**Background**

A research group studies how to find fallen fruit under orchard trees, so that a machine can later gather it. It needs a wheeled survey robot that drives along the rows, looks for fruit and carries experimental equipment. The group builds and maintains the robots itself, five a year.

**Goals**

- Carry 46 kg of equipment on an open deck, at least 480 x 400 mm and no higher than 550 mm, with fixing points anywhere along it.
- Drive at 2.5 m/s on level ground, and work on slopes of up to 15 degrees in any direction with the full load.
- Turn round within a strip 1.2 m wide.
- Clear clods and fruit 90 mm high midway between the left and right wheels, and soften ruts for the cameras.
- Look sideways under the trees from at least 650 mm above the ground, and forwards in depth.
- Survey for 1.5 hours per charge at walking pace (1 m/s).
- Stop by a button on the robot or by radio. Without power it must hold on the slope, yet a person must be able to release it for towing.

**Constraints**

- At most 950 mm long, 700 mm wide and 1,050 mm high; at most 95 kg without deck load.
- 48 V system; outdoors in rain and dust, IP54.
- It must house the group's vision computer: 240 x 130 x 78 mm, 3.6 kg, 24 V, 60 W.
- It must carry the group's colour camera (29 mm square, two M3 threads 16 mm apart) and stereo camera (175 mm wide, 1/4-20 tripod thread).
- The battery must come out without disturbing the deck load.

## Design

**Turning in 1.2 m**

The strip width settles the layout first. With a wheelbase near 460 mm, car steering with the inner wheel at 45 degrees puts the outer wheel about 1 m from the turning centre, so the circle is 2 m across. Four steered wheels would manage it, but need four more drives. I choose skid steering: four fixed wheels on a 458 mm wheelbase and a 482 mm track, each with its own motor. The farthest corner is then at the rear cabinet, about 509 mm from the middle, so the robot turns in 1.02 m.

Skidding costs torque. I assume 84 kg of robot, so 130 kg laden weighs 1,275 N. With 0.6 to 0.9 of sideways grip, each wheel must on average push 0.6 to 0.9 x 319 N x 229/241. On a 117.5 mm radius that is 21 to 32 N m. Climbing asks less: 330 N of slope, 130 N of soft ground and 130 N to speed up at 1 m/s² make 590 N, or 17 N m per wheel.

A frameless motor 76 mm across with a 26 mm stack gives 2 N m, and 5 at its peak. Used directly it would need a stack of about 250 mm for 19 N m, and the tyre is only 130 wide. So I put a gear stage in the hub: a 12-tooth pinion, three planets on fixed pins and a 120-tooth ring, 10:1. At 97% efficiency the wheel gets 19.4 N m rated and 48.5 peak. Climbing fits the rating; skid turns lie above it and under the peak, so they must be short. At 2,450 rpm the robot does 3.0 m/s.

The steel drum runs on two thin 85 x 110 bearings, centred 55 mm apart with the tyre's middle between them. Pinion, planets and ring are 42CrMo4; their teeth must be hardened, which the parts list doesn't ask for yet. A 2 N m spring-applied brake sits behind each motor. Four of them hold 80 N m through the gears, against 330 N x 0.1175 m = 39 N m on the slope.

**Ruts, and a body that must stay level**

Four rigidly mounted wheels would rock on three and pass each clod to the cameras. Each hub therefore hangs on a milled 6061 arm, 135 mm long, with a coil-over damper 70 mm from the pivot. The wheel can rise 34 mm and drop 11 mm from its unladen height. The deck load adds 113 N per wheel, or 218 N at each spring. That uses 7 to 8.5 mm of the damper's 18 mm inward stroke.

The price is a short pivot. The wheel stands 97 mm outside the middle of two bushes that are 41 mm apart. Standing laden, a rear arm twists with about 32 N m, so one bush carries some 0.9 kN, or 3 MPa. In a skid turn up to 320 N of side force, 150 mm below the laden pivot, adds 48 N m and more than doubles that, to some 6.5 MPa. Acetal, which yields near 65, bears it, but the wear needs watching; bronze bushes are the remedy.

**Getting the deck load past a sealed base**

The electronics lie in a folded tray of 3 mm 5052, 230 mm wide, under two covers. Posts through the covers would be the short way to carry a deck, but each would pierce the seal. Instead a 5 mm stainless cradle passes under the tray and turns up outside the covers. It carries two 6 mm side brackets, and these hold the frame of slotted 40 x 40 profile, whose top is at 540 mm, so that the battery can leave under its front rail. The slots give fixing points along both side rails. One upright at the front carries the cameras, and a top bar ties it to the rear cabinet, so its foot doesn't resist sway alone. The colour camera's bracket hangs on one screw, which lets its tilt be set; I start at 12 degrees down.

The cradle is the piece I trust least. Its flanges end in 5 mm radii beside the turned-up ends. In 304 stainless with 6.5 mm bends, under a deck at 500 mm, I estimate up to 220 MPa there in a laden brake stop, against a yield near 230. That margin is too thin under a deck load, so the cradle is of duplex stainless 1.4462, which yields at 450 MPa or more. It asks for 10 mm bends. These narrow the strip beside the radii from 121 to 114 mm and lengthen its lever from 19.5 to 23 mm, which adds about a third to the stress; the deck's height of 540 mm adds a tenth. That makes some 320 MPa. The radii must stay smooth, and a strain test comes before full-load driving. Fatigue must then be worked out from the measured strains; if it governs, the cradle has to be thicker.

**Rain out, heat out**

Drives, converters and base computer are screwed to the tray's floor, which the outside air cools. Fuses, relays and the power board stand on a shelf above, under a hatch. Base and cabinet each draw air through the floor with a fan and release it high in a wall, through hooded filter mats. Foam closes the covers, door and panel; silicone closes the folded corners. The cabinet, 410 x 160 x 450 mm, takes the vision computer on a plate clear of its wall.

The battery is 48 V, 15 Ah: 720 Wh. At 1 m/s on soft ground I expect about 185 W for driving and 150 W for electronics, so roughly two hours. A full battery can't take energy back downhill, so a chopper feeds a resistor on the left bracket. It takes 220 W continuously, which then limits descent to about 0.8 m/s on 15 degrees.

The stop button and the radio stop remove the drives' torque, open the main contactor and drop the brakes. A spring-return key lifts the brakes for towing, from the robot's own 24 V or an outside supply; letting go drops them again. Each wheel has one 10 mm hybrid cable, plugged at both ends and clipped on top of its arm, away from the tyre.

**Making five**

At this volume I avoid moulds and press tools. Tray, cradle, brackets and cabinet are laser-cut, and folded where needed, which asks for constant thickness and reliefs at the corners. The covers curve in two directions and have damper pockets and bosses, so they are printed in PA12 powder with 3 mm walls and melted-in inserts. Arms are milled, hub parts turned, gears hobbed or broached, and profiles sawn. Motors' active parts, brakes, bearings, dampers, tyres, drives and electronics are bought, except the encoder and power boards.

Each hub is built and closed on the bench, then bolted to its arm. The tray is filled, and axles, dampers and arms go on. Cradle, shelf and rear cover follow, then wheels, brackets, frame and cabinet. Battery and front cover come last. For a battery change the front cover lifts and slides forward, and its camera is unplugged; with two straps and one plug off, the battery is lifted by 110 mm and drawn out forwards under the deck's front rail. A wheel comes off with six screws. The rear cover and shelf are slower: the frame must first be lifted off with the cabinet, by four bolts and five plugs. I accept that, because the hatch and rear panel open in place.

**Verdict against the brief**

- Deck: met in size, 450 mm wide and about 525 mm clear between the upright and the cabinet's cable glands, at 540 mm height. It has no plate; loads rest on the side rails. Two spare leads lie across the right rail, and camera leads cross about 50 mm above the deck, so it isn't open to taller loads yet. Before release the spare leads must pass under the rail, and the camera leads along the top bar.
- 46 kg: to be tested, because of the cradle.
- Speed: met, 3.0 m/s by gearing against 2.5, where soft ground takes 130 N x 2.5 m/s = 325 W of the motors' 2 kW.
- 15 degree slope: torque and holding met. Tipping is to be tested. Frame, cabinet and load are half of the 130 kg, and stand 40 mm higher than with a deck at 500 mm; that lifts the centre of mass by 20 mm, to about 410. I estimate that the front wheels stay down to 20 degrees while speeding up, and the uphill wheels to 25 across a slope. A tilt switch stops the robot earlier, at 19 degrees of pitch and 23 of roll. One degree is little on an estimate, so its setting must be checked against the laden robot's measured centre of mass.
- Turning: met, 1.02 m of 1.2.
- Clearance: met, 148 mm under the cradle and 114 with the arms fully up, against 90. Beside the wheels the arms hang to 63 mm.
- Softening ruts: laden, the wheels can still rise about 18 mm and drop 24; camera shake is to be tested.
- Views: met. The colour lens is 790 mm up, and 756 at full bump, against 650; the stereo camera looks forwards.
- 1.5 hours: to be tested, two expected.
- Stops and tow release: provided, to be proved on each robot.
- Size: met, about 830 x 618 x 951 mm of 950 x 700 x 1,050.
- Mass: 84 kg estimated, to be weighed.
- 48 V: met. IP54: to be tested.
- Computer and cameras: met for the cameras, each on its own threads. The computer has room, but its two M4 threads are assumed; the group must confirm their places.
- Battery removal: met, whatever covers the deck. Lifted by 110 mm, the battery clears the front damper bar and the leads above it, which reach 295 mm. The socket on its lid is then at 486 mm and passes 14 mm under the front rail. With a deck at 500 mm that rail would be 26 mm too low, and a load above the battery would have to come off first.
- Five a year: met, with no made piece that needs a mould. Not costed.

design.py (build123d, millimetres) builds the pieces and their assembly, and ends with product, the parts list, where each made piece names the folder of its shop programs. Its other words: bodies: what moves as one, the first standing still; joins: how the copies of a body hold; joints: a tree, each at 0 in the pose drawn; stops: copies that meet at the end of a range; loops: pins that close a linkage; couples: gears, screws, belts and cables; rolls: how it runs on the floor; springs: their two ends; cables: drawn only; order: each copy with the way it comes from, and how far; show: about six seconds of the product at work; along: threaded on before the wire is fixed; carries: the load of its use; yearly: how many are made in a year; spec: the ratings, loads, sizes and flows of such a product; drives: what moves each axis; tools: tool points with their payload. Part 1 of 4:

FILE: design.py
"""Orchard robot that seeks fallen fruit: a sprung skid-steer base on four geared hub motors, with a profile frame, cameras and a cabinet.

x points to the robot's right, y forward and z up; the origin is on the ground under the middle of the wheelbase.
"""
import math
from functools import cache

from build123d import *


SIDES = (1, -1)
UP, DOWN, RIGHT, LEFT, FORE, AFT = (0, 0, 1), (0, 0, -1), (1, 0, 0), (-1, 0, 0), (0, 1, 0), (0, -1, 0)
LOW = (Align.CENTER, Align.CENTER, Align.MIN)
HIGH = (Align.CENTER, Align.CENTER, Align.MAX)
PITCH = {3: 0.5, 4: 0.7, 5: 0.8, 6: 1.0, 8: 1.25}  # ISO coarse threads
CLEAR = {3: 3.4, 4: 4.5, 5: 5.5, 6: 6.6, 8: 9}  # ISO 273 medium
SINK_D = 9  # for an ISO 10642 M4 head
CLINCH = {3: (4.2, 6.3, 1.5), 4: (5.4, 7.9, 2)}  # self-clinching nuts: hole, body, height
STANDOFF = {3: 4.2, 5: 7.1}  # holes of self-clinching standoffs
TRIPOD, TRIPOD_SCREW = (6.35, 1.27), 12.7  # 1/4-20 UNC, ISO 1222
GLAND_D, GLAND_PITCH, GLAND_HIGH, GLAND_HOLE = 12, 1.5, 22, 12.2
ENTRY_D, ENTRY_HOLE = 20, 20.2  # split glands and wheel sockets; a USB-A or RJ45 plug passes this hole
FIT, SLIP = 0.04, 0.1  # come off a bonded shaft or small pilot, and off a large spigot
PRESS = 0.02  # interference of a bearing's seat
GASKET_THICK, GASKET_GAP, GASKET_WIDE = 3, 2, 8  # closed-cell foam, which its gap squeezes by a third
RUBBER_THICK, RUBBER_GAP = 1, 0.8  # flat rubber seals, free and as screwed down

# Running gear
WHEELBASE, TYRE_D, TYRE_W, TYRE_SEAT = 458, 235, 130, 150
LUGS, LUG_HIGH, LUG_WIDE = 16, 7, 12
AXLE_Z = TYRE_D / 2
CORNERS = [(1, -1), (-1, -1), (1, 1), (-1, 1)]  # side, end
CORNER_NAMES = ["rear right", "rear left", "front right", "front left"]
ARM_FACE, ARM_THICK, ARM_HUB_D = 171, 20, 108
ARM_LENGTH, ARM_SLOPE, ARM_BOSS_D, PIVOT_BOSS_D, EYE_REACH = 135, 20, 36, 34, 70
DROOP, BUMP = 5, 15  # degrees of the arm below and above the ride height, at which the robot stands without a load on its deck
PIVOT_Y = WHEELBASE / 2 - ARM_LENGTH * math.cos(math.radians(ARM_SLOPE))
PIVOT_Z = AXLE_Z + ARM_LENGTH * math.sin(math.radians(ARM_SLOPE))
EYE_Y = PIVOT_Y + EYE_REACH * math.cos(math.radians(ARM_SLOPE))
EYE_Z = PIVOT_Z - EYE_REACH * math.sin(math.radians(ARM_SLOPE))
PIVOT_D, BUSH_D, BUSH_LONG, BUSH_FLANGE, END_PLAY = 20, 23, 16, 1.5, 0.2
DAMPER_X, DAMPER_LONG, EYE_BORE, EYE_WIDE, EYE_SOCKET, SLEEVE_D = 133, 125, 10, 11, 3, 20
EYE_D, REBOUND_THICK = 15, 3  # the eye measures 18.6 over its corners, so the preload ring's thread (18.9) passes it
SPRING_D, SPRING_COILS, SPRING_FITTED, SPRING_SEAT = 30, 8, 75, 18
SPRINGS = {"Spring": (4.5, 84.5), "Front spring": (4.3, 81.5)}  # wire and free length: 300 N at the rear, under the cabinet, and 165 N in front carry the body at its ride height
ARM_RECESS_D, ARM_RECESS, ARM_POCKET_D, ARM_POCKET = 74, 2, 50, 13
ARM_SHAFT_HOLE, ARM_LEAD_HOLE, ARM_LEAD_X = 14, 10, 19
WHEEL_CABLE, WHEEL_PLUG = 10, (16, 20, 34)  # the plug's thread, diameter and length
ARM_SOCKET_AT, ARM_CLIP_AT, CABLE_HIGH = 10, 92, 14  # along the arm's upper flank, and above it
ARM_FLANK = math.degrees(math.acos((ARM_HUB_D - ARM_BOSS_D) / 2 / ARM_LENGTH))
CAP_D, CAP_THICK, CAP_CIRCLE = 66, 2, 58

# Hub motor; z runs outward from the arm's outer face
MOTOR_CIRCLE, MOTOR_FLANGE, HOUSING_FLANGE = 98, 4, 16
STATOR_D, STATOR_BORE, STATOR_Z, STATOR_LONG, WINDING = 76, 42, 50, 26, 6.5
ROTOR_BORE, BRAKE_SHAFT, BRAKE_FLAT, BRAKE_D, BRAKE_LONG, BRAKE_CIRCLE = 20, 10, 9, 56, 22, 48
CUP_FLOOR, CUP_END, CUP_LEAD_R, CUP_LEAD_HOLE = 30, 40, 29, 9
DOWEL, DOWEL_Z, DOWEL_SLIP, DOWEL_SPARE = (4, 16), -6, 4.1, 2  # it clocks arm, cup and housing, so that the holes for the leads line up
SHAFT_BEARING, PLANET_BEARING, WHEEL_BEARING = (12, 28, 8), (8, 22, 7), (85, 110, 13)  # 6001, 608, 6817
SHAFT_SEAT, SHAFT_BORE, PLANET_BORE = SHAFT_BEARING[0] + PRESS / 2, SHAFT_BEARING[1] + PRESS, PLANET_BEARING[1] - PRESS / 2  # the cup slides over its bearing, and is bonded
WHEEL_SEAT, WHEEL_BORE = WHEEL_BEARING[0] - FIT, WHEEL_BEARING[1] - 0.03  # the standing rings slide on (f6); the turning ones are tight (N6) in a steel drum, which grows as they do
INNER_SHOULDER, OUTER_SHOULDER = 92, 105
SHAFT_BEARING_Z, WHEEL_BEARING_Z = (32, 86), (30, 85)
SEAL, SEAL_Z = (90, 110, 8), 19
SHAFT_END, SHAFT_COLLAR, SHAFT_NECK, SHAFT_LIP = 1, 80, (8, 95), 23
SHAFT_SLIDE, WAVE, WAVE_GAP = SHAFT_BEARING[1] + PRESS / 2, (21, 27, 0.3), 1.2  # the pinion's bearing floats on a spring washer
MAGNET, MAGNET_GAP, CARRIER_D, CARRIER_STEM = (6, 3), 0.5, 7.8, 5  # the aluminium carrier keeps the magnet's field out of the steel shaft
STACK_END, NIP = WHEEL_BEARING_Z[1] + WHEEL_BEARING[2], 0.5  # the housing ends short of the stack, so the retainer clamps both inner rings even if each is 0.2 under its width
HOUSING_WALL, HOUSING_END, RETAINER_THICK, RETAINER_CIRCLE = 86, STACK_END - NIP, 4, 60
MODULE, SUN_TEETH, PLANET_TEETH, SHIFT, BACKLASH = 0.8, 12, 54, 0.4, 0.07
RING_TEETH = SUN_TEETH + 2 * PLANET_TEETH
RATIO = RING_TEETH / SUN_TEETH
PLANET_CIRCLE = MODULE * (SUN_TEETH + PLANET_TEETH)
SUN_Z, PLANET_Z, RING_Z = (105.5, 115.5), (106.5, 114.5), (106, 116)
RING_BORE, RING_ROOT = 94.2, 97.4
SPIGOT_ROOM = 0.3  # the ring's flange seats on the drum, and its spigot stays clear of the bearing
PIN_Z, PIN_COLLAR, PLANET_LIP, CLIP_THICK = 87, 11, 19, 0.7
PIN_SHANK, PIN_JOURNAL, PIN_SOCKET = PLANET_BEARING[0] + 0.03, PLANET_BEARING[0] + 0.005, (14, 1.6)  # the retainer traps each pin's flange in its socket
PIN_GROOVE = (6, PLANET_Z[1], PLANET_Z[1] + CLIP_THICK + 0.05)  # for a DIN 6799 clip, size 6
DRUM_D, DRUM_WAIST, DRUM_Z, RING_CIRCLE, RING_END, RING_RECESS = 126, 117, (18, 104), 118, 121, 104
ORING_CORD, ORING_DEEP, ORING_WIDE = 1.5, 1.15, 2
ORING_Z, CUP_ORING_Z, FLANGE_GROOVE = (101, 118.8), 35, 83.5
HUB_FLANGE, HUB_HOLLOW, DISC_Z = 125, 126, 132
DISC_D, DISC_THICK, HUB_CIRCLE, RIM_CIRCLE, DRIVE_PIN = 168, 3, 86, 138, 5
RIM_FLANGE_D, BEAD_Z, RIM_LAND = 165, 8, 118
RIM_PILOT, RIM_LEAD, RIM_LEAD_ANGLE = DRUM_D - SLIP + 0.4, 3, 15  # the wheel goes on over a cone, and bears on the hub cover alone
WHEEL_PHASE = 5 * 360 / RING_TEETH
TYRE_X = ARM_FACE + (BEAD_Z + DISC_Z) / 2
ENCODER, ENCODER_THICK, ENCODER_HOLES, ENCODER_PLUG_X = (22, 34), 1, 12.5, -7.2

# Chassis
TRAY_HALF, TRAY_Z, TRAY_THICK, TRAY_BEND, TRAY_END, TRAY_SLOPE = 115, 180, 3, 4, 256, 60
TRAY_LIP, TRAY_TOP, TRAY_TOP_Y = 305, 316, 190
LIP_PAD = (244, 22)  # each lip widens past the walls, and carries the end seal
FLOOR_Z = TRAY_Z + TRAY_THICK
COVER_Z = 222
WHEEL_SOCKET_AT = (26, 203.5)  # y, z
BLOCK, BLOCK_SCREWS, BLOCK_THREAD = (35, 48, 32), 17, 15
BLOCK_X = TRAY_HALF - BLOCK[0] / 2
BOSS_END = TRAY_HALF + END_PLAY + BUSH_FLANGE - ARM_FACE
PIVOT_HALF = ARM_FACE + BUSH_FLANGE + END_PLAY
CRADLE_THICK, CRADLE_BEND, CRADLE_TOP = 5, 10, 219  # duplex steel is bent round twice its thickness
CRADLE_FLANGE, CRADLE_BLEND = 32, 5  # the flanges' depth, and the radius that leads from their ends into the turned-up ends
CRADLE_SCREW, CRADLE_ACCESS = (99, 56), 14  # the large holes let a driver reach the screws of the covers and the converters
LEDGE_HALF, LEDGE_OUT, LEDGE_LOW, LEDGE_SCREW = 70, 158, 188, (55, 205)
COVER_SCREWS = [(70, 296), (145, 50)]  # on the tray's lips and on the ledges
BATTERY, BATTERY_Y, MAT_THICK = (180, 150, 170), 80, 3  # it stands under the front cover, clear of all else, and goes out forwards under the deck's front rail
PAN_THICK, PAN_HIGH, PAN_SCREWS = 2, 25, [(side * 60, y) for side in SIDES for y in (5, 55)]  # the screws' places count from the battery's middle
BATTERY_Z = FLOOR_Z + PAN_THICK + MAT_THICK
BATTERY_TOP = BATTERY_Z + BATTERY[2]
BATTERY_PLUG, BATTERY_PLUG_AT, BATTERY_TONGUE, BATTERY_GRIP = (44, 28, 16), (52, -37, 9), (36, 10, 10), 0.06  # the socket's sprung contacts grip the tongue
STRAP_WIDE, STRAP_THICK, STRAP_Y, STRAP_LOW, STRAP_SCREW_Z = 30, 2, (BATTERY_Y, BATTERY_Y + 55), 292, 302  # both lie ahead of the plug, so that its unfused leads cross no metal
STRAP_TOP, STRAP_PAD = BATTERY_TOP + GASKET_GAP, (160, 28)
SHELF_Z, SHELF_THICK, SHELF_Y, SHELF_LOW, SHELF_SCREW_Y, SHELF_SCREW_Z = 300, 2, (-225, -20), 276, (-130, -35), 286

# Cased units: size, and where the middle stands. What gets warm is screwed to the tray's floor, which the outside air cools
FLOOR_UNITS = {
    "Motor drive": ((60, 75, 32), [(side * 77, end * 205) for side, end in CORNERS]),
    "Brake chopper": ((80, 40, 28), [(0, -222)]),
    "Tilt switch": ((56, 26, 20), [(0, -184)]),
    "Base computer": ((164, 84, 44), [(0, -124)]),
    "Converter": ((70, 50, 22), [(-40, -36), (40, -36)]),
}
SHELF_UNITS = {
    "Contactor": ((44, 56, 40), [(80, -190)]),
    "Charge fuse": ((48, 24, 18), [(80, -135)]),
    "Main fuse": ((64, 28, 22), [(72, -88)]),
    "Inertial sensor": ((40, 36, 16), [(13, -86)]),
    "Safety relay": ((90, 40, 28), [(-58, -86)]),
    "Release relay": ((48, 24, 18), [(-78, -42)]),
    "Radio stop": ((60, 30, 16), [(-16, -42)]),
    "Router": ((82, 40, 22), [(62, -42)]),
}
UNITS = {name: (size, spots, z) for units, z in ((FLOOR_UNITS, FLOOR_Z), (SHELF_UNITS, SHELF_Z)) for name, (size, spots) in units.items()}
UNIT_INSET, STRIP_HIGH = 8, 3
POWER_BOARD, BOARD_THICK, POWER_AT, POWER_INSET, POWER_POST = (150, 110), 1.6, (-30, -167), 6, 8
POWER_PLUGS = {"J1": (41, 19), "J2": (58, 19), "J3": (50, -16), "J4": (58, 37), **{f"J{5 + k}": (-56 + 22 * k, -44) for k in range(5)}, "J10": (-56, 27), "J11": (-56, 44), "J12": (-68, 11)}
STUD_PINS, STUD_PITCH, STUD_HOLE = 5, 2.54, 1.5  # J1 to J4 are M6 terminals, each pressed in on a square field of pins

# Base and cabinet each draw air through the floor and let it out high in a wall; a hood and a filter mat cover each of the four openings
FAN, FAN_HIGH, FAN_HOLES, FAN_AT, BASE_FAN_AT = 60, 25, 50, (110, -345), (0, 205)
FAN_STUD = (4, 38)  # flush studs in the floor hold each fan, whether its hood is on or off
VENT, VENT_THICK, VENT_SLOT, VENT_AT, BASE_VENT_AT = (54, 52), 5, 44, (-110, 880), (-220, 336)
HOOD, HOOD_HIGH, HOOD_WALL, HOOD_SCREW_X = (86, 66), 22, 2.5, 36  # two screws in clinch nuts or inserts free a hood and its mat from outside

# Covers; rows are y, half-widths at the sill, the crease and the roof, heights of the same three, and the roof's edge radius
COVER_HALF, COVER_TOP, COVER_WALL, COVER_CREASE = 165, 392, 3, 295
REAR_FACE = (-333, 127, 146, 151, 233, 330, 380, 12)
REAR_ROWS = [(y, sill, COVER_HALF, COVER_HALF, COVER_Z, COVER_CREASE, COVER_TOP, 22) for y, sill in ((-273, 136), (-215, 136), (-190, 158), (-GASKET_GAP / 2, 158))]
FRONT_ROWS = [(y, sill, side, side, COVER_Z, COVER_CREASE, top, 22) for y, sill, side, top in (
    (GASKET_GAP / 2, 158, COVER_HALF, COVER_TOP), (60, 158, COVER_HALF, COVER_TOP), (105, 158, COVER_HALF, 389), (150, 158, COVER_HALF, 379), (190, 158, COVER_HALF, 367), (215, 136, 163, 359), (277, 130, 140, 340))]
NOSE_FACE = (357, 80, 92, 94, 233, 280, 312, 12)
COVER_OPEN, COVER_OPEN_Y, SEAM_FLANGE = TRAY_HALF + 3.4, 280, 9
TOWER_X, TOWER_WIDE, TOWER_TOP, WALL_SEAL, WALL_SEAL_THICK = 152, 40, 278, 8, 5  # the covers' pockets for the dampers, and the foam round them
END_SEAL, END_LAND = (2 * (TRAY_HALF + WALL_SEAL_THICK), 10), (248, 23, 4.5)  # foam across each lip, and the covers' thickening over it
ARCH_X, ARCH_AT, ARCH_R = 146, (185, 194), 44  # an arch in the sill over each motor's plug, which stays clear even if the bump stop is crushed flat
INSERT_D, INSERT_LONG, INSERT_HOLE, BOSS_D = 5, 6, 8, 12
HATCH, HATCH_Y, HATCH_OPEN, HATCH_EDGE = (236, 230), -143, (192, 186), 7  # under the top plate, over the fuses and the power board
TOP_PLATE, TOP_PLATE_Y, TOP_PLATE_Z, POST_X, POST_Y, POST_LONG = (294, 264, 4), -168, 428, 130, (-284, -168, -52), 35
TYPE_PLATE, TYPE_PLATE_AT, PROJECT_PLATE, PROJECT_PLATE_AT, PLATE_FOIL = (78, 40), (-217, 333), (120, 46), (68, 339), 0.5
NOSE_CAMERA, NOSE_CAMERA_Z, NOSE_SCREWS = (124, 29, 26), 275, 54

# Rear panel; places are x, z
PANEL, PANEL_THICK = [(-126, 247), (126, 247), (147, 372), (-147, 372)], 2
PANEL_RIM, PANEL_COLLAR = 7, 8  # the screws draw the panel down on collars that stand through its gasket
PANEL_Y = REAR_FACE[0] - GASKET_GAP - PANEL_THICK
PANEL_SCREWS = [*((x, 362) for x in (-137, 0, 137)), *((x, 257) for x in (-117, 0, 117))]
STOP_AT, MAIN_AT, OUTLET_AT, CHARGE_AT, KEY_AT = (22, 350), (110, 340), (-3, 281), (-32, 314), (-90, 314)
STOP_COLLAR = 29  # it lifts the mushroom above the plugs and antennas beside it, so that a flat palm strikes it
START_AT, LAMP_AT = (78, 275), (38, 275)
DATA_AT = [(95, 301), (50, 351), (-113, 349), (-75, 349)]
ANTENNA_AT, ANTENNA_LEAN = [(50, 319), (-36, 346)], (33, 163)
PANEL_SEALS = {"Large panel seal": (22, 28), "Small panel seal": (16, 19), "Antenna seal": (8, 13)}
PANEL_HOLES = {22: [STOP_AT, MAIN_AT, OUTLET_AT, CHARGE_AT, KEY_AT], 16: [START_AT, LAMP_AT, *DATA_AT], 8: ANTENNA_AT}

# Side brackets and profile frame (40 x 40, slot 8)
PROFILE, SLOT, SLOT_LIP, SLOT_WIDE, SLOT_DEEP, CORE = 40, 8.2, 4.3, 20, 12.2, 6.8
DECK_Z, DECK_HALF, DECK_Y = 540, 225, (-300, 290)  # high enough for the battery to pass under the front rail
RAIL_Z, RAIL_X, POST_AT = DECK_Z - PROFILE / 2, DECK_HALF - PROFILE / 2, DECK_Y[1] - PROFILE / 2
BRACKET_THICK, BRACKET_TOP, BRACKET_FOOT = 6, (207, DECK_Z - 1), (77, 185)
WINDOW_TOP, WINDOW_FOOT = (111, 406), (62, 280)
BRACKET_SCREWS, BRACKET_SPARE, FOOT_BOLT = (-186, -62, 62, 186), (122, 440), (46, 203)
RESISTOR, RESISTOR_FOOT, RESISTOR_Z, RESISTOR_LEAD = (225, 60, 30), (265, 2), 428, 8  # the braking resistor lies in the open air on the left bracket, which spreads its heat to the frame
RESISTOR_SOCKET_AT = (-60, 340)  # y, z in the rear cover's left side
GUSSET_WIDE, GUSSET_THICK, GUSSET_WEB, GUSSET_HOLES = 38, 6, 3, {78: (20, 60), 38: (20,)}
CAMERA_BOLT_Z, CAMERA_TILT, STEREO_BOLT_Z = 764, 12, 785
CAMERA_SHELF, CAMERA_SHELF_X, CAMERA_X, CAMERA_Y, CAMERA_SCREWS = (148, 38, 6), -56, -34, -24, 8
SPARE_PLUG_AT, SIGNAL_PLUG_AT = (240, -21, 381), (236, 3, 352)
RECEIVER, RECEIVER_Y, RECEIVER_SCREWS, PATCH_Y = (36, 120, 20), -12, 51, 240

# Cabinet
CABINET, CABINET_Z, SHEET = (410, 160, 450), 495, 2
CABINET_TOP, CABINET_MID = CABINET_Z + CABINET[2], CABINET_Z + CABINET[2] / 2
WALL_Y, DOOR_Y = DECK_Y[0], DECK_Y[0] - CABINET[1]
DOOR, DOOR_GAP, DOOR_CORNER, DOOR_STOP = (364, 394), 1, 8, 5
LIP, REAR_RIVETS, REAR_RIVET_Z, SIDE_RIVETS, SIDE_RIVET_Y, RIVET_HOLE = 21, (-142, 0, 142), 213, (-143, 0, 143), WALL_Y - 10, 4.1
MITRE_GAP, CORNER_PLUG = 1.5, 8
HINGE, HINGE_Z, HINGE_THICK, HINGE_HOLES = 40, (126, -126), 5, 11
HINGE_X = DOOR[0] / 2 + DOOR_GAP / 2
DOOR_RIM, DOOR_RIM_OPEN, DOOR_RIM_THICK = (332, 376), (302, 328), 6  # the stiffener inside the door
PACKER, PACKER_X = (12, 210), 194
LATCH_X, LATCH_WIDE, LATCH_SCREW, LATCH_THROW, KEEPER_X = -164, 21, (-7, 6.5), 9, -191
PULL, PULL_X, PULL_HOLE = (37, 92), -132, (31, 86)
FLOOR_GLANDS, FLOOR_GLAND_Y = (45, -5, -65, -105), -340
WALL_GLANDS, WALL_GLAND_Z, WALL_BOLTS = (-130, -90, -50, 90, 130), 588, (-160, 0, 160)
FLOOR_SPLIT, WALL_SPLIT = 2, 3  # the first so many glands are split ones, for leads that have a plug at both ends
PLATE, PLATE_Z, PLATE_POSTS, PLATE_STAND = (330, 280), 762, (310, 260), 12
PLATE_Y = WALL_Y - PLATE_STAND - SHEET
VISION, VISION_Z, DIN_Z, DIN_LONG, DIN_SCREWS = (240, 130, 78), 825, 690, 290, 130
DIN_UNITS = {"Breaker": ((36, 72), -95), "Cabinet converter": ((48, 110), -35), "Network switch": ((30, 95), 25), "Terminal block": ((50, 48), 90)}  # width and depth, x


# Sketches, cutters and patterns

def chamfered(corners):
    """The corners (diameter, z) of a turned section as (radius, z); a third number chamfers that corner."""
    plain, out = [Vector(c[0] / 2, c[1]) for c in corners], []
    for k, corner in enumerate(corners):
        ways = (plain[k - 1], plain[(k + 1) % len(plain)])
        out += [plain[k] + (w - plain[k]).normalized() * corner[2] for w in ways] if len(corner) > 2 else [plain[k]]
    return [(p.X, p.Y) for p in out]


def section(corners):
    with BuildSketch(Plane.XZ) as sketch:
        Polygon(*chamfered(corners))
    return sketch.sketch


def tube(bore, outside, z0, z1):
    return section([(bore, z0), (outside, z0), (outside, z1), (bore, z1)])


def outline(corners, radius):
    with BuildSketch() as sketch:
        with BuildLine():
            FilletPolyline(*corners, radius=radius, close=True)
        make_face()
    return sketch.sketch


def trapezoid(foot, top):
    return [(-foot[0], foot[1]), foot, top, (-top[0], top[1])]


def strip(corners, thick, radius):
    """The section of a bent sheet, from the corners of its middle line and its inside radius."""
    with BuildSketch() as sketch:
        with BuildLine():
            FilletPolyline(*corners, radius=radius + thick / 2)
        trace(line_width=thick)
    return sketch.sketch


def drilled(d, depth):
    """The room of a drilled hole under z = 0, with the drill's point."""
    return Solid.revolve(section([(0, 0), (0, -depth - 0.3 * d), (d, -depth), (d, 0)]).face(), 360, Axis.Z)


@cache
def tapped(size, depth):
    """The room of a blind tapped hole under z = 0."""
    core, deep = size - PITCH[size], depth + 2.5 * PITCH[size]
    return Solid.revolve(section([(0, 0), (0, -deep - 0.3 * core), (core, -deep), (core, -depth), (size, -depth), (size, 0)]).face(), 360, Axis.Z)


def circle(count, diameter, z=0, start=0):
    return [Rot(0, 0, start + k * 360 / count) * Pos(diameter / 2, 0, z) for k in range(count)]


def facing(origin, z_dir, x_dir=None):
    return Plane(origin, x_dir=x_dir, z_dir=z_dir).location


def four(x, y):
    return [(side * x, end * y) for side, end in CORNERS]


def teeth(count, shift, root, tip, backlash, start=0):
    """An involute wheel of 20 degrees between two diameters, with a tooth at the angle start."""
    pressure, involute = math.radians(20), lambda a: math.tan(a) - a
    base = MODULE * count / 2 * math.cos(pressure)
    half = (math.pi / 2 + 2 * shift * math.tan(pressure) - backlash / MODULE) / count + involute(pressure)
    foot = max(base, root / 2)
    radii = (foot, 0.6 * foot + 0.2 * tip, tip / 2)

    def spot(k, flank, r):
        turn = math.radians(start + k * 360 / count) + flank * (half - involute(math.acos(min(base / r, 1))))
        return Vector(r * math.cos(turn), r * math.sin(turn))

    edges = []
    for k in range(count):
        edges += [Edge.make_three_point_arc(*(spot(k, flank, r) for r in radii)) for flank in (-1, 1)]
        gap = [spot(k, 1, foot), spot(k, 1, root / 2), spot(k + 1, -1, root / 2), spot(k + 1, -1, foot)]
        edges += [Edge.make_line(spot(k, -1, tip / 2), spot(k, 1, tip / 2)), *(Edge.make_line(a, b) for a, b in zip(gap, gap[1:]) if (a - b).length > 1e-6)]
    return Face(Wire(edges))


def gear(count, shift):
    return teeth(count, shift, MODULE * (count - 2.5 + 2 * shift), MODULE * (count + 2 + 2 * shift), BACKLASH)


# Standard parts

@cache
def make_screw(standard, size, length):
    head, high, key = {
        "ISO4762": {3: (5.5, 3, 2.5), 4: (7, 4, 3), 5: (8.5, 5, 4), 6: (10, 6, 5), 8: (13, 8, 6)},
        "ISO7380": {3: (5.7, 1.65, 2), 4: (7.6, 2.2, 2.5), 5: (9.5, 2.75, 3), 6: (10.5, 3.3, 4), TRIPOD[0]: (11.1, 3.4, 4), 8: (14, 4.4, 5)},
        "ISO10642": {4: (8.96, 0, 2.5)},
        "ISO4026": {6: (6, 0, 3)},
    }[standard][size]
    top = {
        "ISO4762": [(size, 0), (head, 0), (head, high, high / 10)],
        "ISO7380": [(size, 0), (head, 0), (head, 0.15 * high), (0.85 * head, 0.55 * high), (0.5 * head, high)],
        "ISO10642": [(size, (size - head) / 2), (head, 0)],
        "ISO4026": [(size, 0)],
    }[standard]
    with BuildPart() as screw:
        revolve(section([(0, -length), (size, -length, size / 10), *top, (0, high)]))
        with BuildSketch(Plane.XY.offset(high)):
            RegularPolygon(key / 2, 6, major_radius=False)
        extrude(amount=-0.4 * size, mode=Mode.SUBTRACT)
    return screw.part


@cache
def make_ring(bore, outside, high):
    """Washers, standoffs and other plain rings."""
    with BuildPart() as ring:
        revolve(tube(bore, outside, 0, high))
    return ring.part


def make_insert():
    with BuildPart() as insert:
        revolve(tube(4, INSERT_D, -INSERT_LONG, 0))
    return insert.part


@cache
def make_lock_nut(size):
    flats, high, collar = {4: (7, 3.2, 5), 6: (10, 5.2, 7), 8: (13, 6.8, 9.2)}[size]
    with BuildPart() as nut:
        with BuildSketch():
            RegularPolygon(flats / 2, 6, major_radius=False)
        extrude(amount=high)
        Cylinder(0.47 * flats, collar, align=LOW)
        Hole(size / 2)
    return nut.part


@cache
def make_panel_nut(size):
    with BuildPart() as nut:
        with BuildSketch():
            RegularPolygon(size / 2 + 2, 6 if size < 16 else 8, major_radius=False)
            Circle(size / 2, mode=Mode.SUBTRACT)
        extrude(amount=4)
    return nut.part


@cache
def make_clinch_nut(size):
    shank, body, high = CLINCH[size]
    with BuildPart() as nut:
        revolve(section([(size, -0.9), (shank, -0.9), (shank, 0), (body, 0), (body, high), (size, high)]))
    return nut.part


@cache
def make_rivet(grip):
    with BuildPart() as rivet:
        revolve(section([(0, -grip - 2.4), (4.5, -grip - 1.7), (7, -grip), (4, -grip), (4, 0), (7, 0), (4.5, 1.7), (0, 2.4)]))
    return rivet.part


@cache
def make_gland(d=GLAND_D, flats=15, dome=16.7):
    with BuildPart() as gland:
        revolve(section([(7, -8), (d, -8), (d, 5.5), (dome, 5.5), (dome, 17), (d, GLAND_HIGH), (7, GLAND_HIGH)]))
        with BuildSketch():
            RegularPolygon(flats / 2, 6, major_radius=False)
            Circle(3.5, mode=Mode.SUBTRACT)
        extrude(amount=3.5)
    return gland.part


def make_split_gland():
    """Its halves and its slit reducing insert close round a lead whose plug has passed the hole; they are drawn in one"""
    return make_gland(ENTRY_D, 24, 25)


def make_turned(corners):
    with BuildPart() as piece:
        revolve(section(corners))
    return piece.part


def bearing_rings(sizes):
    bore, outside, wide = sizes
    land = bore + 0.32 * (outside - bore)

    def track(play):
        near, far, race = 0.4 * wide + play / 2, 0.6 * wide - play / 2, land - 1.2 + play
        return [(land + play, 0), (land + play, near), (race, near), (race, far), (land + play, far), (land + play, wide)]

    return make_turned([(bore, 0), *track(0), (bore, wide)]), make_turned([(outside, 0), *track(0.2), (outside, wide)])


def make_oring(bore):
    with BuildPart() as ring:
        Torus((bore + ORING_CORD) / 2, ORING_CORD / 2)
    return ring.part


def make_wave_washer():
    bore, outside, thick = WAVE
    with BuildPart() as washer:
        with BuildSketch(Plane.XZ):
            with BuildLine():
                ThreePointArc((-outside / 2 - 0.5, -0.1), (0, WAVE_GAP - thick / 2), (outside / 2 + 0.5, -0.1))
            trace(line_width=thick)
        extrude(amount=outside, both=True)
        revolve(tube(bore, outside, -1, 2 * WAVE_GAP), mode=Mode.INTERSECT)
    return washer.part


def make_clip():
    """DIN 6799 size 6."""
    with BuildPart() as clip:
        with BuildSketch():
            Circle(6)
            Circle(3, mode=Mode.SUBTRACT)
            Rectangle(7, 5.3, align=(Align.MIN, Align.CENTER), mode=Mode.SUBTRACT)
        extrude(amount=CLIP_THICK)
    return clip.part


def make_pin(d, length):
    with BuildPart() as pin:
        revolve(section([(0, 0), (d, 0, 0.2), (d, length, 0.2), (0, length)]))
    return pin.part


# Hub motor

def oring_groove(bore, z, play=SLIP):
    return [(bore - play, z - ORING_WIDE / 2), (bore - 2 * ORING_DEEP, z - ORING_WIDE / 2), (bore - 2 * ORING_DEEP, z + ORING_WIDE / 2), (bore - play, z + ORING_WIDE / 2)]


ORINGS = {"Drum O-ring": WHEEL_BEARING[1] - 3, "Cover O-ring": RING_RECESS - 3, "Cup O-ring": STATOR_D - 3, "Flange O-ring": round(FLANGE_GROOVE - ORING_CORD)}
WAVE_Z = SHAFT_BEARING_Z[1] + SHAFT_BEARING[2]
HOUSING_RELIEF = [(WHEEL_SEAT, 44), (WHEEL_BEARING[0] - 0.6, 46), (WHEEL_BEARING[0] - 0.6, 82), (WHEEL_SEAT, 84)]
HOUSING = [(STATOR_D, MOTOR_FLANGE, 1), (ARM_HUB_D, MOTOR_FLANGE, 0.5), (ARM_HUB_D, HOUSING_FLANGE, 0.5), (SEAL[0], HOUSING_FLANGE), (SEAL[0], WHEEL_BEARING_Z[0], 0.8),
           (WHEEL_SEAT, WHEEL_BEARING_Z[0]), *HOUSING_RELIEF, (WHEEL_SEAT, HOUSING_END, 0.5), (SHAFT_LIP, HOUSING_END),
           (SHAFT_LIP, WAVE_Z + WAVE_GAP), (SHAFT_SLIDE, WAVE_Z + WAVE_GAP), (SHAFT_SLIDE, HOUSING_WALL, 0.5), (STATOR_D - 3, HOUSING_WALL), (STATOR_D - 3, STATOR_Z + STATOR_LONG), (STATOR_D, STATOR_Z + STATOR_LONG)]
CUP = [(68, 0.2 - ARM_RECESS), (ARM_RECESS_D - FIT, 0.2 - ARM_RECESS, 0.4), (ARM_RECESS_D - FIT, 0), (ARM_HUB_D, 0, 0.5), (ARM_HUB_D, MOTOR_FLANGE, 0.5), (STATOR_D - FIT, MOTOR_FLANGE),
       *oring_groove(STATOR_D, CUP_ORING_Z, FIT), (STATOR_D - FIT, CUP_END, 0.8), (SHAFT_BORE, CUP_END, 0.5), (SHAFT_BORE, SHAFT_BEARING_Z[0]), (SHAFT_LIP, SHAFT_BEARING_Z[0]), (SHAFT_LIP, CUP_FLOOR), (68, CUP_FLOOR)]
SUN_D = MODULE * (SUN_TEETH + 2 + 2 * SHIFT)
MAGNET_Z = ARM_POCKET - ARM_THICK + MAGNET_GAP
CARRIER = [(0, MAGNET_Z + MAGNET[1]), (MAGNET[0] + 0.1, MAGNET_Z + MAGNET[1]), (MAGNET[0] + 0.1, MAGNET_Z + 0.5), (CARRIER_D, MAGNET_Z + 0.5, 0.2), (CARRIER_D, SHAFT_END),
           (CARRIER_STEM - FIT, SHAFT_END), (CARRIER_STEM - FIT, SHAFT_END + CARRIER_STEM, 0.4), (0, SHAFT_END + CARRIER_STEM)]
SHAFT = [(0, SHAFT_END), (BRAKE_SHAFT - FIT, SHAFT_END, 0.5), (BRAKE_SHAFT - FIT, SHAFT_BEARING_Z[0] - 0.5), (SHAFT_SEAT, SHAFT_BEARING_Z[0] - 0.5, 0.4),
         (SHAFT_SEAT, CUP_END), (16, CUP_END), (16, STATOR_Z - 1), (ROTOR_BORE - FIT, STATOR_Z - 1, 0.5), (ROTOR_BORE - FIT, STATOR_Z + STATOR_LONG),
         (24, STATOR_Z + STATOR_LONG), (24, SHAFT_COLLAR), (16, SHAFT_COLLAR), (16, SHAFT_BEARING_Z[1]), (SHAFT_SEAT, SHAFT_BEARING_Z[1]),
         (SHAFT_SEAT, SHAFT_NECK[1]), SHAFT_NECK, (SHAFT_NECK[0], SUN_Z[0]), (SUN_D, SUN_Z[0]), (SUN_D, SUN_Z[1], 0.3), (0, SUN_Z[1])]
PLANET_D = MODULE * (PLANET_TEETH + 2 - 2 * SHIFT)
PLANET_SEAT = PLANET_Z[1] - PLANET_BEARING[2]
PLANET = [(PLANET_LIP, PLANET_Z[0]), (PLANET_D, PLANET_Z[0]), (PLANET_D, PLANET_Z[1]), (PLANET_BORE, PLANET_Z[1], 0.4), (PLANET_BORE, PLANET_SEAT), (PLANET_LIP, PLANET_SEAT)]
PIN_FLANGE = (PIN_SOCKET[0] - 2 * SLIP, HOUSING_END - PIN_SOCKET[1], HOUSING_END - SLIP)
PIN = [(0, PIN_Z), (PIN_SHANK, PIN_Z, 0.5), (PIN_SHANK, PIN_FLANGE[1]), PIN_FLANGE[:2], PIN_FLANGE[::2], (PIN_COLLAR, PIN_FLANGE[2]), (PIN_COLLAR, PLANET_SEAT), (PIN_JOURNAL, PLANET_SEAT),
       (PIN_JOURNAL, PIN_GROOVE[1]), PIN_GROOVE[:2], PIN_GROOVE[::2], (PIN_JOURNAL, PIN_GROOVE[2]), (PIN_JOURNAL, 117, 0.4), (0, 117)]
SPACER_Z = (WHEEL_BEARING_Z[0] + WHEEL_BEARING[2], WHEEL_BEARING_Z[1])
SPACER_BORE = WHEEL_BEARING[0] + 2 * SLIP
SPACER = [(SPACER_BORE, SPACER_Z[0], 0.8), (INNER_SHOULDER, SPACER_Z[0], 0.3), (INNER_SHOULDER, SPACER_Z[1], 0.3), (SPACER_BORE, SPACER_Z[1], 0.8)]
DRUM = [(WHEEL_BORE, DRUM_Z[0], 0.8), (DRUM_WAIST, DRUM_Z[0], 0.8), (DRUM_WAIST, 84), (DRUM_D - SLIP, 88), (DRUM_D - SLIP, DRUM_Z[1], 0.4), (WHEEL_BORE, DRUM_Z[1], 0.8),
        (WHEEL_BORE, SPACER_Z[1]), (OUTER_SHOULDER, SPACER_Z[1]), (OUTER_SHOULDER, SPACER_Z[0]), (WHEEL_BORE, SPACER_Z[0])]
RING = [(102, STACK_END + SPIGOT_ROOM), (WHEEL_BEARING[1] - SLIP, STACK_END + SPIGOT_ROOM, 0.4), *oring_groove(WHEEL_BEARING[1], ORING_Z[0]), (WHEEL_BEARING[1] - SLIP, DRUM_Z[1]),
        (DRUM_D - SLIP, DRUM_Z[1], 0.4), (DRUM_D - SLIP, RING_END, 0.4), (RING_RECESS, RING_END, 0.6), (RING_RECESS, RING_Z[1]), (RING_BORE, RING_Z[1]), (RING_BORE, RING_Z[0]), (102, RING_Z[0])]
HUB_COVER = [(0, HUB_HOLLOW), (72, HUB_HOLLOW), (72, RING_Z[1] + 0.3), (RING_RECESS - SLIP, RING_Z[1] + 0.3, 0.4), *oring_groove(RING_RECESS, ORING_Z[1]), (RING_RECESS - SLIP, RING_END),
             (DRUM_D - SLIP, RING_END, 0.4), (DRUM_D - SLIP, HUB_FLANGE, 0.8), (102, HUB_FLANGE), (102, DISC_Z, 0.5), (0, DISC_Z)]
RIM = [(TYRE_SEAT - 6, BEAD_Z - 3, 0.5), (RIM_FLANGE_D, BEAD_Z - 3, 0.8), (RIM_FLANGE_D, BEAD_Z, 0.5), (TYRE_SEAT - 0.1, BEAD_Z), (TYRE_SEAT - 0.1, DISC_Z, 0.8),
       (RIM_PILOT, DISC_Z, 0.5), (RIM_PILOT, RIM_LAND + RIM_LEAD), (RIM_PILOT + 2 * RIM_LEAD * math.tan(math.radians(RIM_LEAD_ANGLE)), RIM_LAND), (TYRE_SEAT - 6, RIM_LAND)]
MOTOR_SCREWS, RETAINER_SCREWS, PLANETS = circle(6, MOTOR_CIRCLE, start=30), circle(3, RETAINER_CIRCLE, start=60), circle(3, PLANET_CIRCLE)
BRAKE_SCREWS, RING_SCREWS, CAP_SCREWS = circle(3, BRAKE_CIRCLE, start=60), circle(6, RING_CIRCLE), circle(4, CAP_CIRCLE)
HUB_SCREWS, DRIVE_PINS, RIM_SCREWS = circle(6, HUB_CIRCLE, start=30), circle(3, HUB_CIRCLE, start=60), circle(6, RIM_CIRCLE)
ENCODER_SCREWS, DOWELS = circle(2, 2 * ENCODER_HOLES, start=90), circle(1, MOTOR_CIRCLE)
DOWEL_TOP = DOWEL_Z + DOWEL[1] + DOWEL_SPARE
RING_THREAD, HUB_THREAD, CAP_THREAD, DRIVE_PIN_LONG, DRIVE_PIN_DEEP = 10.5, 10.5, 7.5, 12, 11


def make_motor_housing():
    with BuildPart() as housing:
        revolve(section(HOUSING))
        for places, d in ((MOTOR_SCREWS, 5), (RETAINER_SCREWS, 4), (PLANETS, PLANET_BEARING[0])):
            with Locations(*places):
                Hole(d / 2, 2 * HOUSING_END)
        with Locations(*(Pos(0, 0, HOUSING_END) * p for p in PLANETS)):
            Hole(PIN_SOCKET[0] / 2, PIN_SOCKET[1])
        with Locations(*DOWELS):
            Hole((DOWEL[0] - PRESS) / 2, DOWEL_TOP)
    return housing.part


def make_bearing_spacer():
    """It stands between the inner rings, so that no force passes the balls when the drum goes on or comes off."""
    return make_turned(SPACER)


def make_brake_cup():
    with BuildPart() as cup:
        revolve(section(CUP))
        revolve(tube(FLANGE_GROOVE - ORING_WIDE, FLANGE_GROOVE + ORING_WIDE, 0, ORING_DEEP), mode=Mode.SUBTRACT)
        for places, d in ((MOTOR_SCREWS, CLEAR[5]), (DOWELS, DOWEL_SLIP), (BRAKE_SCREWS, 3), ([Pos(CUP_LEAD_R, 0)], CUP_LEAD_HOLE)):
            with Locations(*places):
                Hole(d / 2, 2 * CUP_END)
    return cup.part


def make_rotor_shaft():
    with BuildPart() as shaft:
        revolve(section(SHAFT))
        with BuildSketch(Plane.XY.offset(SUN_Z[0])):
            Circle(SUN_D)
            add(gear(SUN_TEETH, SHIFT), mode=Mode.SUBTRACT)
        extrude(amount=SUN_Z[1] - SUN_Z[0], mode=Mode.SUBTRACT)
        with Locations((BRAKE_FLAT - BRAKE_SHAFT / 2, 0, SHAFT_END)):
            Box(BRAKE_SHAFT, BRAKE_SHAFT, CUP_FLOOR - SHAFT_END, align=(Align.MIN, Align.CENTER, Align.MIN), mode=Mode.SUBTRACT)
        with Locations((0, 0, SHAFT_END)):
            Hole(CARRIER_STEM / 2, CARRIER_STEM + 1)
    return shaft.part


def make_magnet_carrier():
    with BuildPart() as carrier:
        revolve(section(CARRIER))
    return carrier.part


def make_planet():
    with BuildPart() as planet:
        extrude(Plane.XY.offset(PLANET_Z[0]) * gear(PLANET_TEETH, -SHIFT), PLANET_Z[1] - PLANET_Z[0], dir=UP)
        with Locations((0, 0, PLANET_Z[1])):
            CounterBoreHole(PLANET_LIP / 2, PLANET_BORE / 2, PLANET_BEARING[2])
            CounterSinkHole(PLANET_BORE / 2, PLANET_BORE / 2 + 0.4, 1, 90)
    return planet.part


def make_planet_pin():
    with BuildPart() as pin:
        revolve(section(PIN))
    return pin.part


def ring_gaps():
    return teeth(RING_TEETH, -SHIFT, RING_BORE, RING_ROOT, -BACKLASH, 180 / RING_TEETH)


def make_ring_gear():
    with BuildPart() as ring:
        revolve(section(RING))
        extrude(Plane.XY.offset(DRUM_Z[1]) * ring_gaps(), RING_END - DRUM_Z[1], dir=UP, mode=Mode.SUBTRACT)
        with Locations(*RING_SCREWS):
            Hole(CLEAR[4] / 2, 2 * RING_END)
    return ring.part


def make_drum():
    with BuildPart() as drum:
        revolve(section(DRUM))
        with Locations(*(Pos(0, 0, DRUM_Z[1]) * p for p in RING_SCREWS)):
            add(tapped(4, RING_THREAD), mode=Mode.SUBTRACT)
    return drum.part


def make_hub_cover():
    with BuildPart() as cover:
        revolve(section(HUB_COVER))
        with Locations(*RING_SCREWS):
            Hole(CLEAR[4] / 2, 2 * DISC_Z)
        with Locations(*(Pos(0, 0, DISC_Z) * p for p in HUB_SCREWS)):
            add(tapped(5, HUB_THREAD), mode=Mode.SUBTRACT)
        with Locations(*(Pos(0, 0, DISC_Z) * p for p in DRIVE_PINS)):
            Hole((DRIVE_PIN - PRESS) / 2, DRIVE_PIN_DEEP)
    return cover.part


def make_bearing_retainer():
    """It bears on the inner ring alone; its screws, at 1.2 N m, clamp the stack with 4.5 kN."""
    with BuildPart() as retainer:
        with BuildSketch():
            Circle(INNER_SHOULDER / 2)
            Circle(10, mode=Mode.SUBTRACT)
            for places, d in ((PLANETS, PIN_COLLAR + 1), (RETAINER_SCREWS, CLEAR[4])):
                with Locations(*places):
                    Circle(d / 2, mode=Mode.SUBTRACT)
        extrude(amount=RETAINER_THICK)
    return retainer.part


def make_stator():
    z0, z1 = STATOR_Z, STATOR_Z + STATOR_LONG
    with BuildPart() as stator:
        revolve(tube(STATOR_BORE, STATOR_D - FIT, z0, z1))
        with BuildSketch(Plane.XY.offset(z0 - WINDING)):
            with PolarLocations((STATOR_D + STATOR_BORE) / 4 - 1, 12):
                RectangleRounded(13, 10.5, 3)
        extrude(amount=STATOR_LONG + 2 * WINDING)
    return stator.part


def make_rotor():
    with BuildPart() as rotor:
        revolve(tube(ROTOR_BORE, STATOR_BORE - 1, STATOR_Z, STATOR_Z + STATOR_LONG))
    return rotor.part


def make_brake():
    z0 = CUP_FLOOR - BRAKE_LONG
    with BuildPart() as brake:
        revolve(section([(15, z0), (BRAKE_D, z0, 1), (BRAKE_D, CUP_FLOOR), (15, CUP_FLOOR), (15, 27.2), (41, 27.2), (41, 23.8), (15, 23.8)]))
        with Locations(*BRAKE_SCREWS):
            Hole(CLEAR[3] / 2, 2 * CUP_FLOOR)
    return brake.part


def make_brake_disc():
    with BuildPart() as disc:
        revolve(section([(0, 16), (14, 16), (14, 24), (40, 24), (40, 27), (14, 27), (14, 29), (0, 29)]))
        with BuildSketch():
            Circle(BRAKE_SHAFT / 2)
            with Locations((BRAKE_FLAT - BRAKE_SHAFT / 2 + FIT, 0)):
                Rectangle(BRAKE_SHAFT, BRAKE_SHAFT, align=(Align.MIN, Align.CENTER), mode=Mode.SUBTRACT)
        extrude(amount=CUP_FLOOR, mode=Mode.SUBTRACT)
    return disc.part


def make_lip_seal():
    bore, outside, wide = SEAL
    with BuildPart() as seal:
        revolve(section([(outside, 0), (outside, wide), (outside - 4, wide), (outside - 4, 2), (bore + 5, 2), (bore + 4, 6.5), (bore, 5.5), (bore + 2, 0)]))
    return seal.part


def make_encoder_board():
    with BuildPart() as board:
        with BuildSketch():
            RectangleRounded(*ENCODER, 3)
            with Locations(*ENCODER_SCREWS):
                Circle(1.6, mode=Mode.SUBTRACT)
        extrude(amount=ENCODER_THICK)
    return board.part

# Wheels

def make_rim():
    with BuildPart() as rim:
        revolve(section(RIM))
        with Locations(*(Pos(0, 0, DISC_Z) * p for p in RIM_SCREWS)):
            Hole(5 / 2, DISC_Z / 2)
    return rim.part


def make_wheel_disc():
    with BuildPart() as disc:
        with BuildSketch():
            Circle(DISC_D / 2)
            for places, d in ((RIM_SCREWS + HUB_SCREWS, CLEAR[5]), (DRIVE_PINS, DRIVE_PIN + 0.3)):
                with Locations(*places):
                    Circle(d / 2, mode=Mode.SUBTRACT)
        extrude(amount=DISC_THICK)
    return disc.part


def tyre_section(crown, shoulder, side, foot):
    """A crowned band with round shoulders; the last three are (radius, half-width)."""
    with BuildSketch(Plane.XZ) as sketch:
        with BuildLine():
            ThreePointArc((shoulder[0], -shoulder[1]), (crown, 0), shoulder)
            for way in SIDES:
                ThreePointArc(*((r, way * z) for r, z in (shoulder, side, foot)))
            Polyline(foot, (TYRE_SEAT / 2, foot[1]), (TYRE_SEAT / 2, -foot[1]), (foot[0], -foot[1]))
        make_face()
    return sketch.sketch


TYRE_ROOM = (AXLE_Z - LUG_HIGH - 5, (101.5, 46), (93, 56), (DISC_D / 2, 55))


def make_tyre():
    bead = (DISC_Z - BEAD_Z) / 2
    with BuildPart() as lug:
        with BuildSketch(Plane.YZ.offset(DISC_D / 2 + 4)):
            with BuildLine():
                front = ThreePointArc((19, -5), (-2, 30), (-9, TYRE_W / 2 + 2))
                back = ThreePointArc((19 - LUG_WIDE, -7), (-2 - LUG_WIDE, 27), (-11 - LUG_WIDE, TYRE_W / 2 + 2))
                Line(front @ 0, back @ 0)
                Line(front @ 1, back @ 1)
            make_face()
        extrude(amount=40, dir=RIGHT)
        revolve(tyre_section(AXLE_Z, (113.5, 52), (107, bead), (98, bead - 1)), mode=Mode.INTERSECT)
    pair = [lug.part, Rot(0, 0, 180 / LUGS) * lug.part.mirror(Plane.XY)]
    with BuildPart() as tyre:
        revolve(tyre_section(AXLE_Z - LUG_HIGH, (106.5, 49), (97, TYRE_W / 2 - 2), (DISC_D / 2 + 0.5, bead)))
        add([Rot(0, 0, k * 360 / LUGS) * one for k in range(LUGS) for one in pair])
        revolve(tyre_section(*TYRE_ROOM), mode=Mode.SUBTRACT)
    return tyre.part


def make_tyre_foam():
    with BuildPart() as foam:
        revolve(tyre_section(*TYRE_ROOM))
    return foam.part


# Suspension

def on_flank(hand, along):
    """A place in the middle of the arm's upper flank; x points to the pivot."""
    return Rot(0, 0, hand * ARM_FLANK) * facing((ARM_HUB_D / 2, -hand * along, -ARM_THICK / 2), RIGHT, (0, -hand, 0))


def arm_outline():
    flank = Vector(1, 0).rotate(Axis.Z, ARM_FLANK)
    a, b = flank * ARM_HUB_D / 2, Vector(ARM_LENGTH, 0) + flank * ARM_BOSS_D / 2
    with BuildSketch() as sketch:
        with BuildLine():
            ThreePointArc(a, (-ARM_HUB_D / 2, 0), (a.X, -a.Y))
            ThreePointArc(b, (ARM_LENGTH + ARM_BOSS_D / 2, 0), (b.X, -b.Y))
            Line(a, b)
            Line((a.X, -a.Y), (b.X, -b.Y))
        make_face()
    return sketch.sketch


ARM_SOCKET_D, ARM_SOCKET_THREAD, ARM_CHANNEL, ARM_CHANNEL_DEEP = 16, 9, 11, 34
CLIP_SCREW, CLIP_FOOT, CLIP_THREAD = 9, 2.5, 9.5


def make_swing_arm():
    with BuildPart() as arm:
        extrude(arm_outline(), ARM_THICK, dir=DOWN)
        with Locations((ARM_LENGTH, 0)):
            Cylinder(PIVOT_BOSS_D / 2, -BOSS_END, align=HIGH)
            revolve(Pos(ARM_LENGTH, 0) * section([(0, 0), (BUSH_D + 1, 0), (BUSH_D, -0.5), (BUSH_D, BOSS_END + 0.5), (BUSH_D + 1, BOSS_END), (0, BOSS_END)]), Axis((ARM_LENGTH, 0, 0), UP), mode=Mode.SUBTRACT)
        revolve(section([(0, 0), (ARM_RECESS_D + 1, 0), (ARM_RECESS_D, -0.5), (ARM_RECESS_D, -ARM_RECESS), (ARM_SHAFT_HOLE, -ARM_RECESS),
                         (ARM_SHAFT_HOLE, ARM_POCKET - ARM_THICK), (ARM_POCKET_D, ARM_POCKET - ARM_THICK), (ARM_POCKET_D, -ARM_THICK), (0, -ARM_THICK)]), mode=Mode.SUBTRACT)
        for places, d in ((MOTOR_SCREWS, CLEAR[5]), (ENCODER_SCREWS, 3), ([Pos(ARM_LEAD_X, 0)], ARM_LEAD_HOLE), ([Pos(ARM_LENGTH - EYE_REACH, 0)], 6)):
            with Locations(*places):
                Hole(d / 2, ARM_THICK)
        with Locations((ARM_LENGTH - EYE_REACH, 0, -ARM_THICK)):
            Hole(EYE_BORE / 2, EYE_SOCKET)
        with Locations(*(Pos(0, 0, -ARM_THICK) * p * Rot(180, 0, 0) for p in CAP_SCREWS)):
            add(tapped(3, CAP_THREAD), mode=Mode.SUBTRACT)
        with Locations(*DOWELS):
            Hole(DOWEL_SLIP / 2, DOWEL_SPARE - DOWEL_Z)
        with Locations(on_flank(1, ARM_SOCKET_AT)):
            Cylinder(ARM_SOCKET_D / 2, ARM_SOCKET_THREAD, align=HIGH, mode=Mode.SUBTRACT)
            add([drilled(ARM_SOCKET_D - GLAND_PITCH, ARM_SOCKET_THREAD + 2 * GLAND_PITCH), drilled(ARM_CHANNEL, ARM_CHANNEL_DEEP)], mode=Mode.SUBTRACT)
        with Locations(on_flank(1, ARM_CLIP_AT - CLIP_SCREW)):
            add(tapped(4, CLIP_THREAD), mode=Mode.SUBTRACT)
    return arm.part


def make_mirrored_swing_arm():
    with BuildPart() as arm:
        mirror(make_swing_arm(), Plane.XZ)
    return arm.part


SOCKET_MOUTH, SOCKET_STUD, SOCKET_BACK, SOCKET_TAIL, SOCKET_COLLAR = 16, 13, 11.5, 16, 3
SOCKET_PLUG = facing((SOCKET_MOUTH, 0, CABLE_HIGH), RIGHT)


def make_motor_socket():
    """An angled socket, which swivels on its stud; its collar bears on a flat seal that lies on z = 0, and the leads end in its contacts"""
    thread, d, length = WHEEL_PLUG
    with BuildPart() as socket:
        revolve(section([(ARM_CHANNEL, 1 - ARM_SOCKET_THREAD), (ARM_SOCKET_D, 1 - ARM_SOCKET_THREAD), (ARM_SOCKET_D, RUBBER_GAP), (d, RUBBER_GAP), (d, SOCKET_COLLAR),
                         (d - 1, SOCKET_COLLAR), (d - 1, CABLE_HIGH), (0, CABLE_HIGH), (0, 0), (ARM_CHANNEL, 0)]))
        with Locations(SOCKET_PLUG):
            Cylinder(d / 2, SOCKET_MOUTH + d / 2, align=HIGH)
            Hole(thread / 2, 8)
    return socket.part


def make_wheel_socket():
    """It comes from inside the tray; z = 0 bears on its seal, and its lead leaves along x"""
    thread, d, length = WHEEL_PLUG
    back = -SOCKET_BACK - WHEEL_CABLE / 2 - 1
    with BuildPart() as socket:
        revolve(section([(0, back), (d, back, 1), (d, -3), (ENTRY_D + 6, -3), (ENTRY_D + 6, 0), (ENTRY_D, 0), (ENTRY_D, SOCKET_STUD), (thread, SOCKET_STUD), (thread, SOCKET_STUD - 8), (0, SOCKET_STUD - 8)]))
        with Locations(facing((0, 0, -SOCKET_BACK), RIGHT)):
            Cylinder(WHEEL_CABLE / 2 + 0.5, SOCKET_TAIL, align=LOW)
    return socket.part


def make_cable_clip():
    """It holds the wheel's cable over the middle of the arm, away from the tyre"""
    with BuildPart() as clip:
        with BuildSketch(Plane.YZ):
            with Locations((0, CABLE_HIGH)):
                Circle(WHEEL_CABLE / 2 + 2)
            Rectangle(WHEEL_CABLE, CABLE_HIGH, align=LOW[1:])
            with Locations((0, CABLE_HIGH)):
                Circle(WHEEL_CABLE / 2, mode=Mode.SUBTRACT)
                Rectangle(0.6 * WHEEL_CABLE, WHEEL_CABLE, align=LOW[1:], mode=Mode.SUBTRACT)
        extrude(amount=4, both=True)
        with Locations((-CLIP_SCREW, 0)):
            Box(2 * CLIP_SCREW - 6, WHEEL_CABLE, CLIP_FOOT, align=LOW)
            Hole(CLEAR[4] / 2)
    return clip.part


def make_hub_cap():
    with BuildPart() as cap:
        with BuildSketch():
            Circle(CAP_D / 2)
            with Locations(*CAP_SCREWS):
                Circle(CLEAR[3] / 2, mode=Mode.SUBTRACT)
        extrude(amount=CAP_THICK)
    return cap.part


def make_cap_gasket():
    with BuildPart() as gasket:
        with BuildSketch():
            Circle(CAP_D / 2)
            Circle(ARM_POCKET_D / 2, mode=Mode.SUBTRACT)
            with Locations(*CAP_SCREWS):
                Circle(CLEAR[3] / 2, mode=Mode.SUBTRACT)
        extrude(amount=RUBBER_THICK)
    return gasket.part


def make_bush():
    with BuildPart() as bush:
        revolve(section([(PIVOT_D, BUSH_FLANGE, 0.4), (PIVOT_D, BUSH_FLANGE - BUSH_LONG), (BUSH_D, BUSH_FLANGE - BUSH_LONG, 0.4), (BUSH_D, 0), (30, 0), (30, BUSH_FLANGE)]))
    return bush.part


def rod_section(d, half):
    return [(0, -half), (d, -half, 0.8), (d, half, 0.8), (0, half)]


AXLE, AXLE_THREAD = rod_section(PIVOT_D - 0.05, PIVOT_HALF), 16
BAR, BAR_THREAD = rod_section(SLEEVE_D, TRAY_HALF - TRAY_THICK), 14


def tapped_rod(corners, size, depth):
    half = corners[-1][1]
    with BuildPart() as rod:
        revolve(section(corners))
        with Locations(facing((0, 0, half), UP), facing((0, 0, -half), DOWN)):
            add(tapped(size, depth), mode=Mode.SUBTRACT)
    return rod.part


def make_axle():
    return tapped_rod(AXLE, 8, AXLE_THREAD)


def make_damper_bar():
    return tapped_rod(BAR, 6, BAR_THREAD)


def make_axle_washer():
    return make_ring(CLEAR[8], 30, DISC_THICK)


def make_axle_block():
    """Its top lies under the tray."""
    with BuildPart() as block:
        Box(*BLOCK, align=HIGH)
        with Locations(facing((BLOCK[0] / 2, 0, PIVOT_Z - TRAY_Z), RIGHT)):
            CounterSinkHole(PIVOT_D / 2, PIVOT_D / 2 + 0.5, BLOCK[0], 90)
        with Locations(*((0, way * BLOCK_SCREWS) for way in SIDES)):
            add(tapped(6, BLOCK_THREAD), mode=Mode.SUBTRACT)
        with Locations((0, 0, -BLOCK[2])):
            Cylinder(6 / 2, BLOCK[2] / 2, align=LOW, mode=Mode.SUBTRACT)
    return block.part


SLEEVE_JOURNAL = EYE_WIDE + 2 * END_PLAY
SLEEVE_COLLAR = DAMPER_X - TRAY_HALF - SLEEVE_JOURNAL / 2
SLEEVE_LONG = SLEEVE_COLLAR + SLEEVE_JOURNAL
SLEEVE_BORE, SLEEVE_PIN, SLEEVE_SPIGOT = 6.2, EYE_BORE - 0.05, EYE_SOCKET - 0.3
SLEEVE = [(SLEEVE_BORE, -SLEEVE_SPIGOT), (SLEEVE_PIN, -SLEEVE_SPIGOT, 0.4), (SLEEVE_PIN, 0), (SLEEVE_D, 0, 0.4), (SLEEVE_D, SLEEVE_COLLAR, 0.4), (SLEEVE_PIN, SLEEVE_COLLAR),
          (SLEEVE_PIN, SLEEVE_LONG, 0.4), (SLEEVE_BORE, SLEEVE_LONG)]


def make_eye_sleeve():
    """Its spigot carries the damper's force into the arm or the tray's wall, and the screw only clamps it."""
    with BuildPart() as sleeve:
        revolve(section(SLEEVE))
    return sleeve.part


def damper_length(lift):
    """Eye to eye, with the arm lifted by so many degrees."""
    slope = math.radians(ARM_SLOPE - lift)
    return math.dist((PIVOT_Y + EYE_REACH * math.cos(slope), PIVOT_Z - EYE_REACH * math.sin(slope)), (EYE_Y, EYE_Z + DAMPER_LONG))


DAMPER_IN, DAMPER_OUT = DAMPER_LONG - damper_length(BUMP), damper_length(-DROOP) - DAMPER_LONG
DAMPER_MOUTH, DAMPER_GUIDE, COLLAR_Z = 45, 51, SPRING_SEAT + SPRING_FITTED
PISTON_Z = DAMPER_GUIDE + DAMPER_OUT + REBOUND_THICK


def make_damper_body():
    with BuildPart() as body:
        revolve(section([(8.1, DAMPER_MOUTH), (20, DAMPER_MOUTH, 1), (20, 112, 1), (10, 112), (10, DAMPER_LONG), (0, DAMPER_LONG), (0, 106), (15.1, 106), (15.1, DAMPER_GUIDE), (8.1, DAMPER_GUIDE)]))
        with Locations(facing((0, 0, DAMPER_LONG), RIGHT)):
            Cylinder(EYE_D / 2, EYE_WIDE)
            Hole(EYE_BORE / 2, EYE_WIDE)
    return body.part
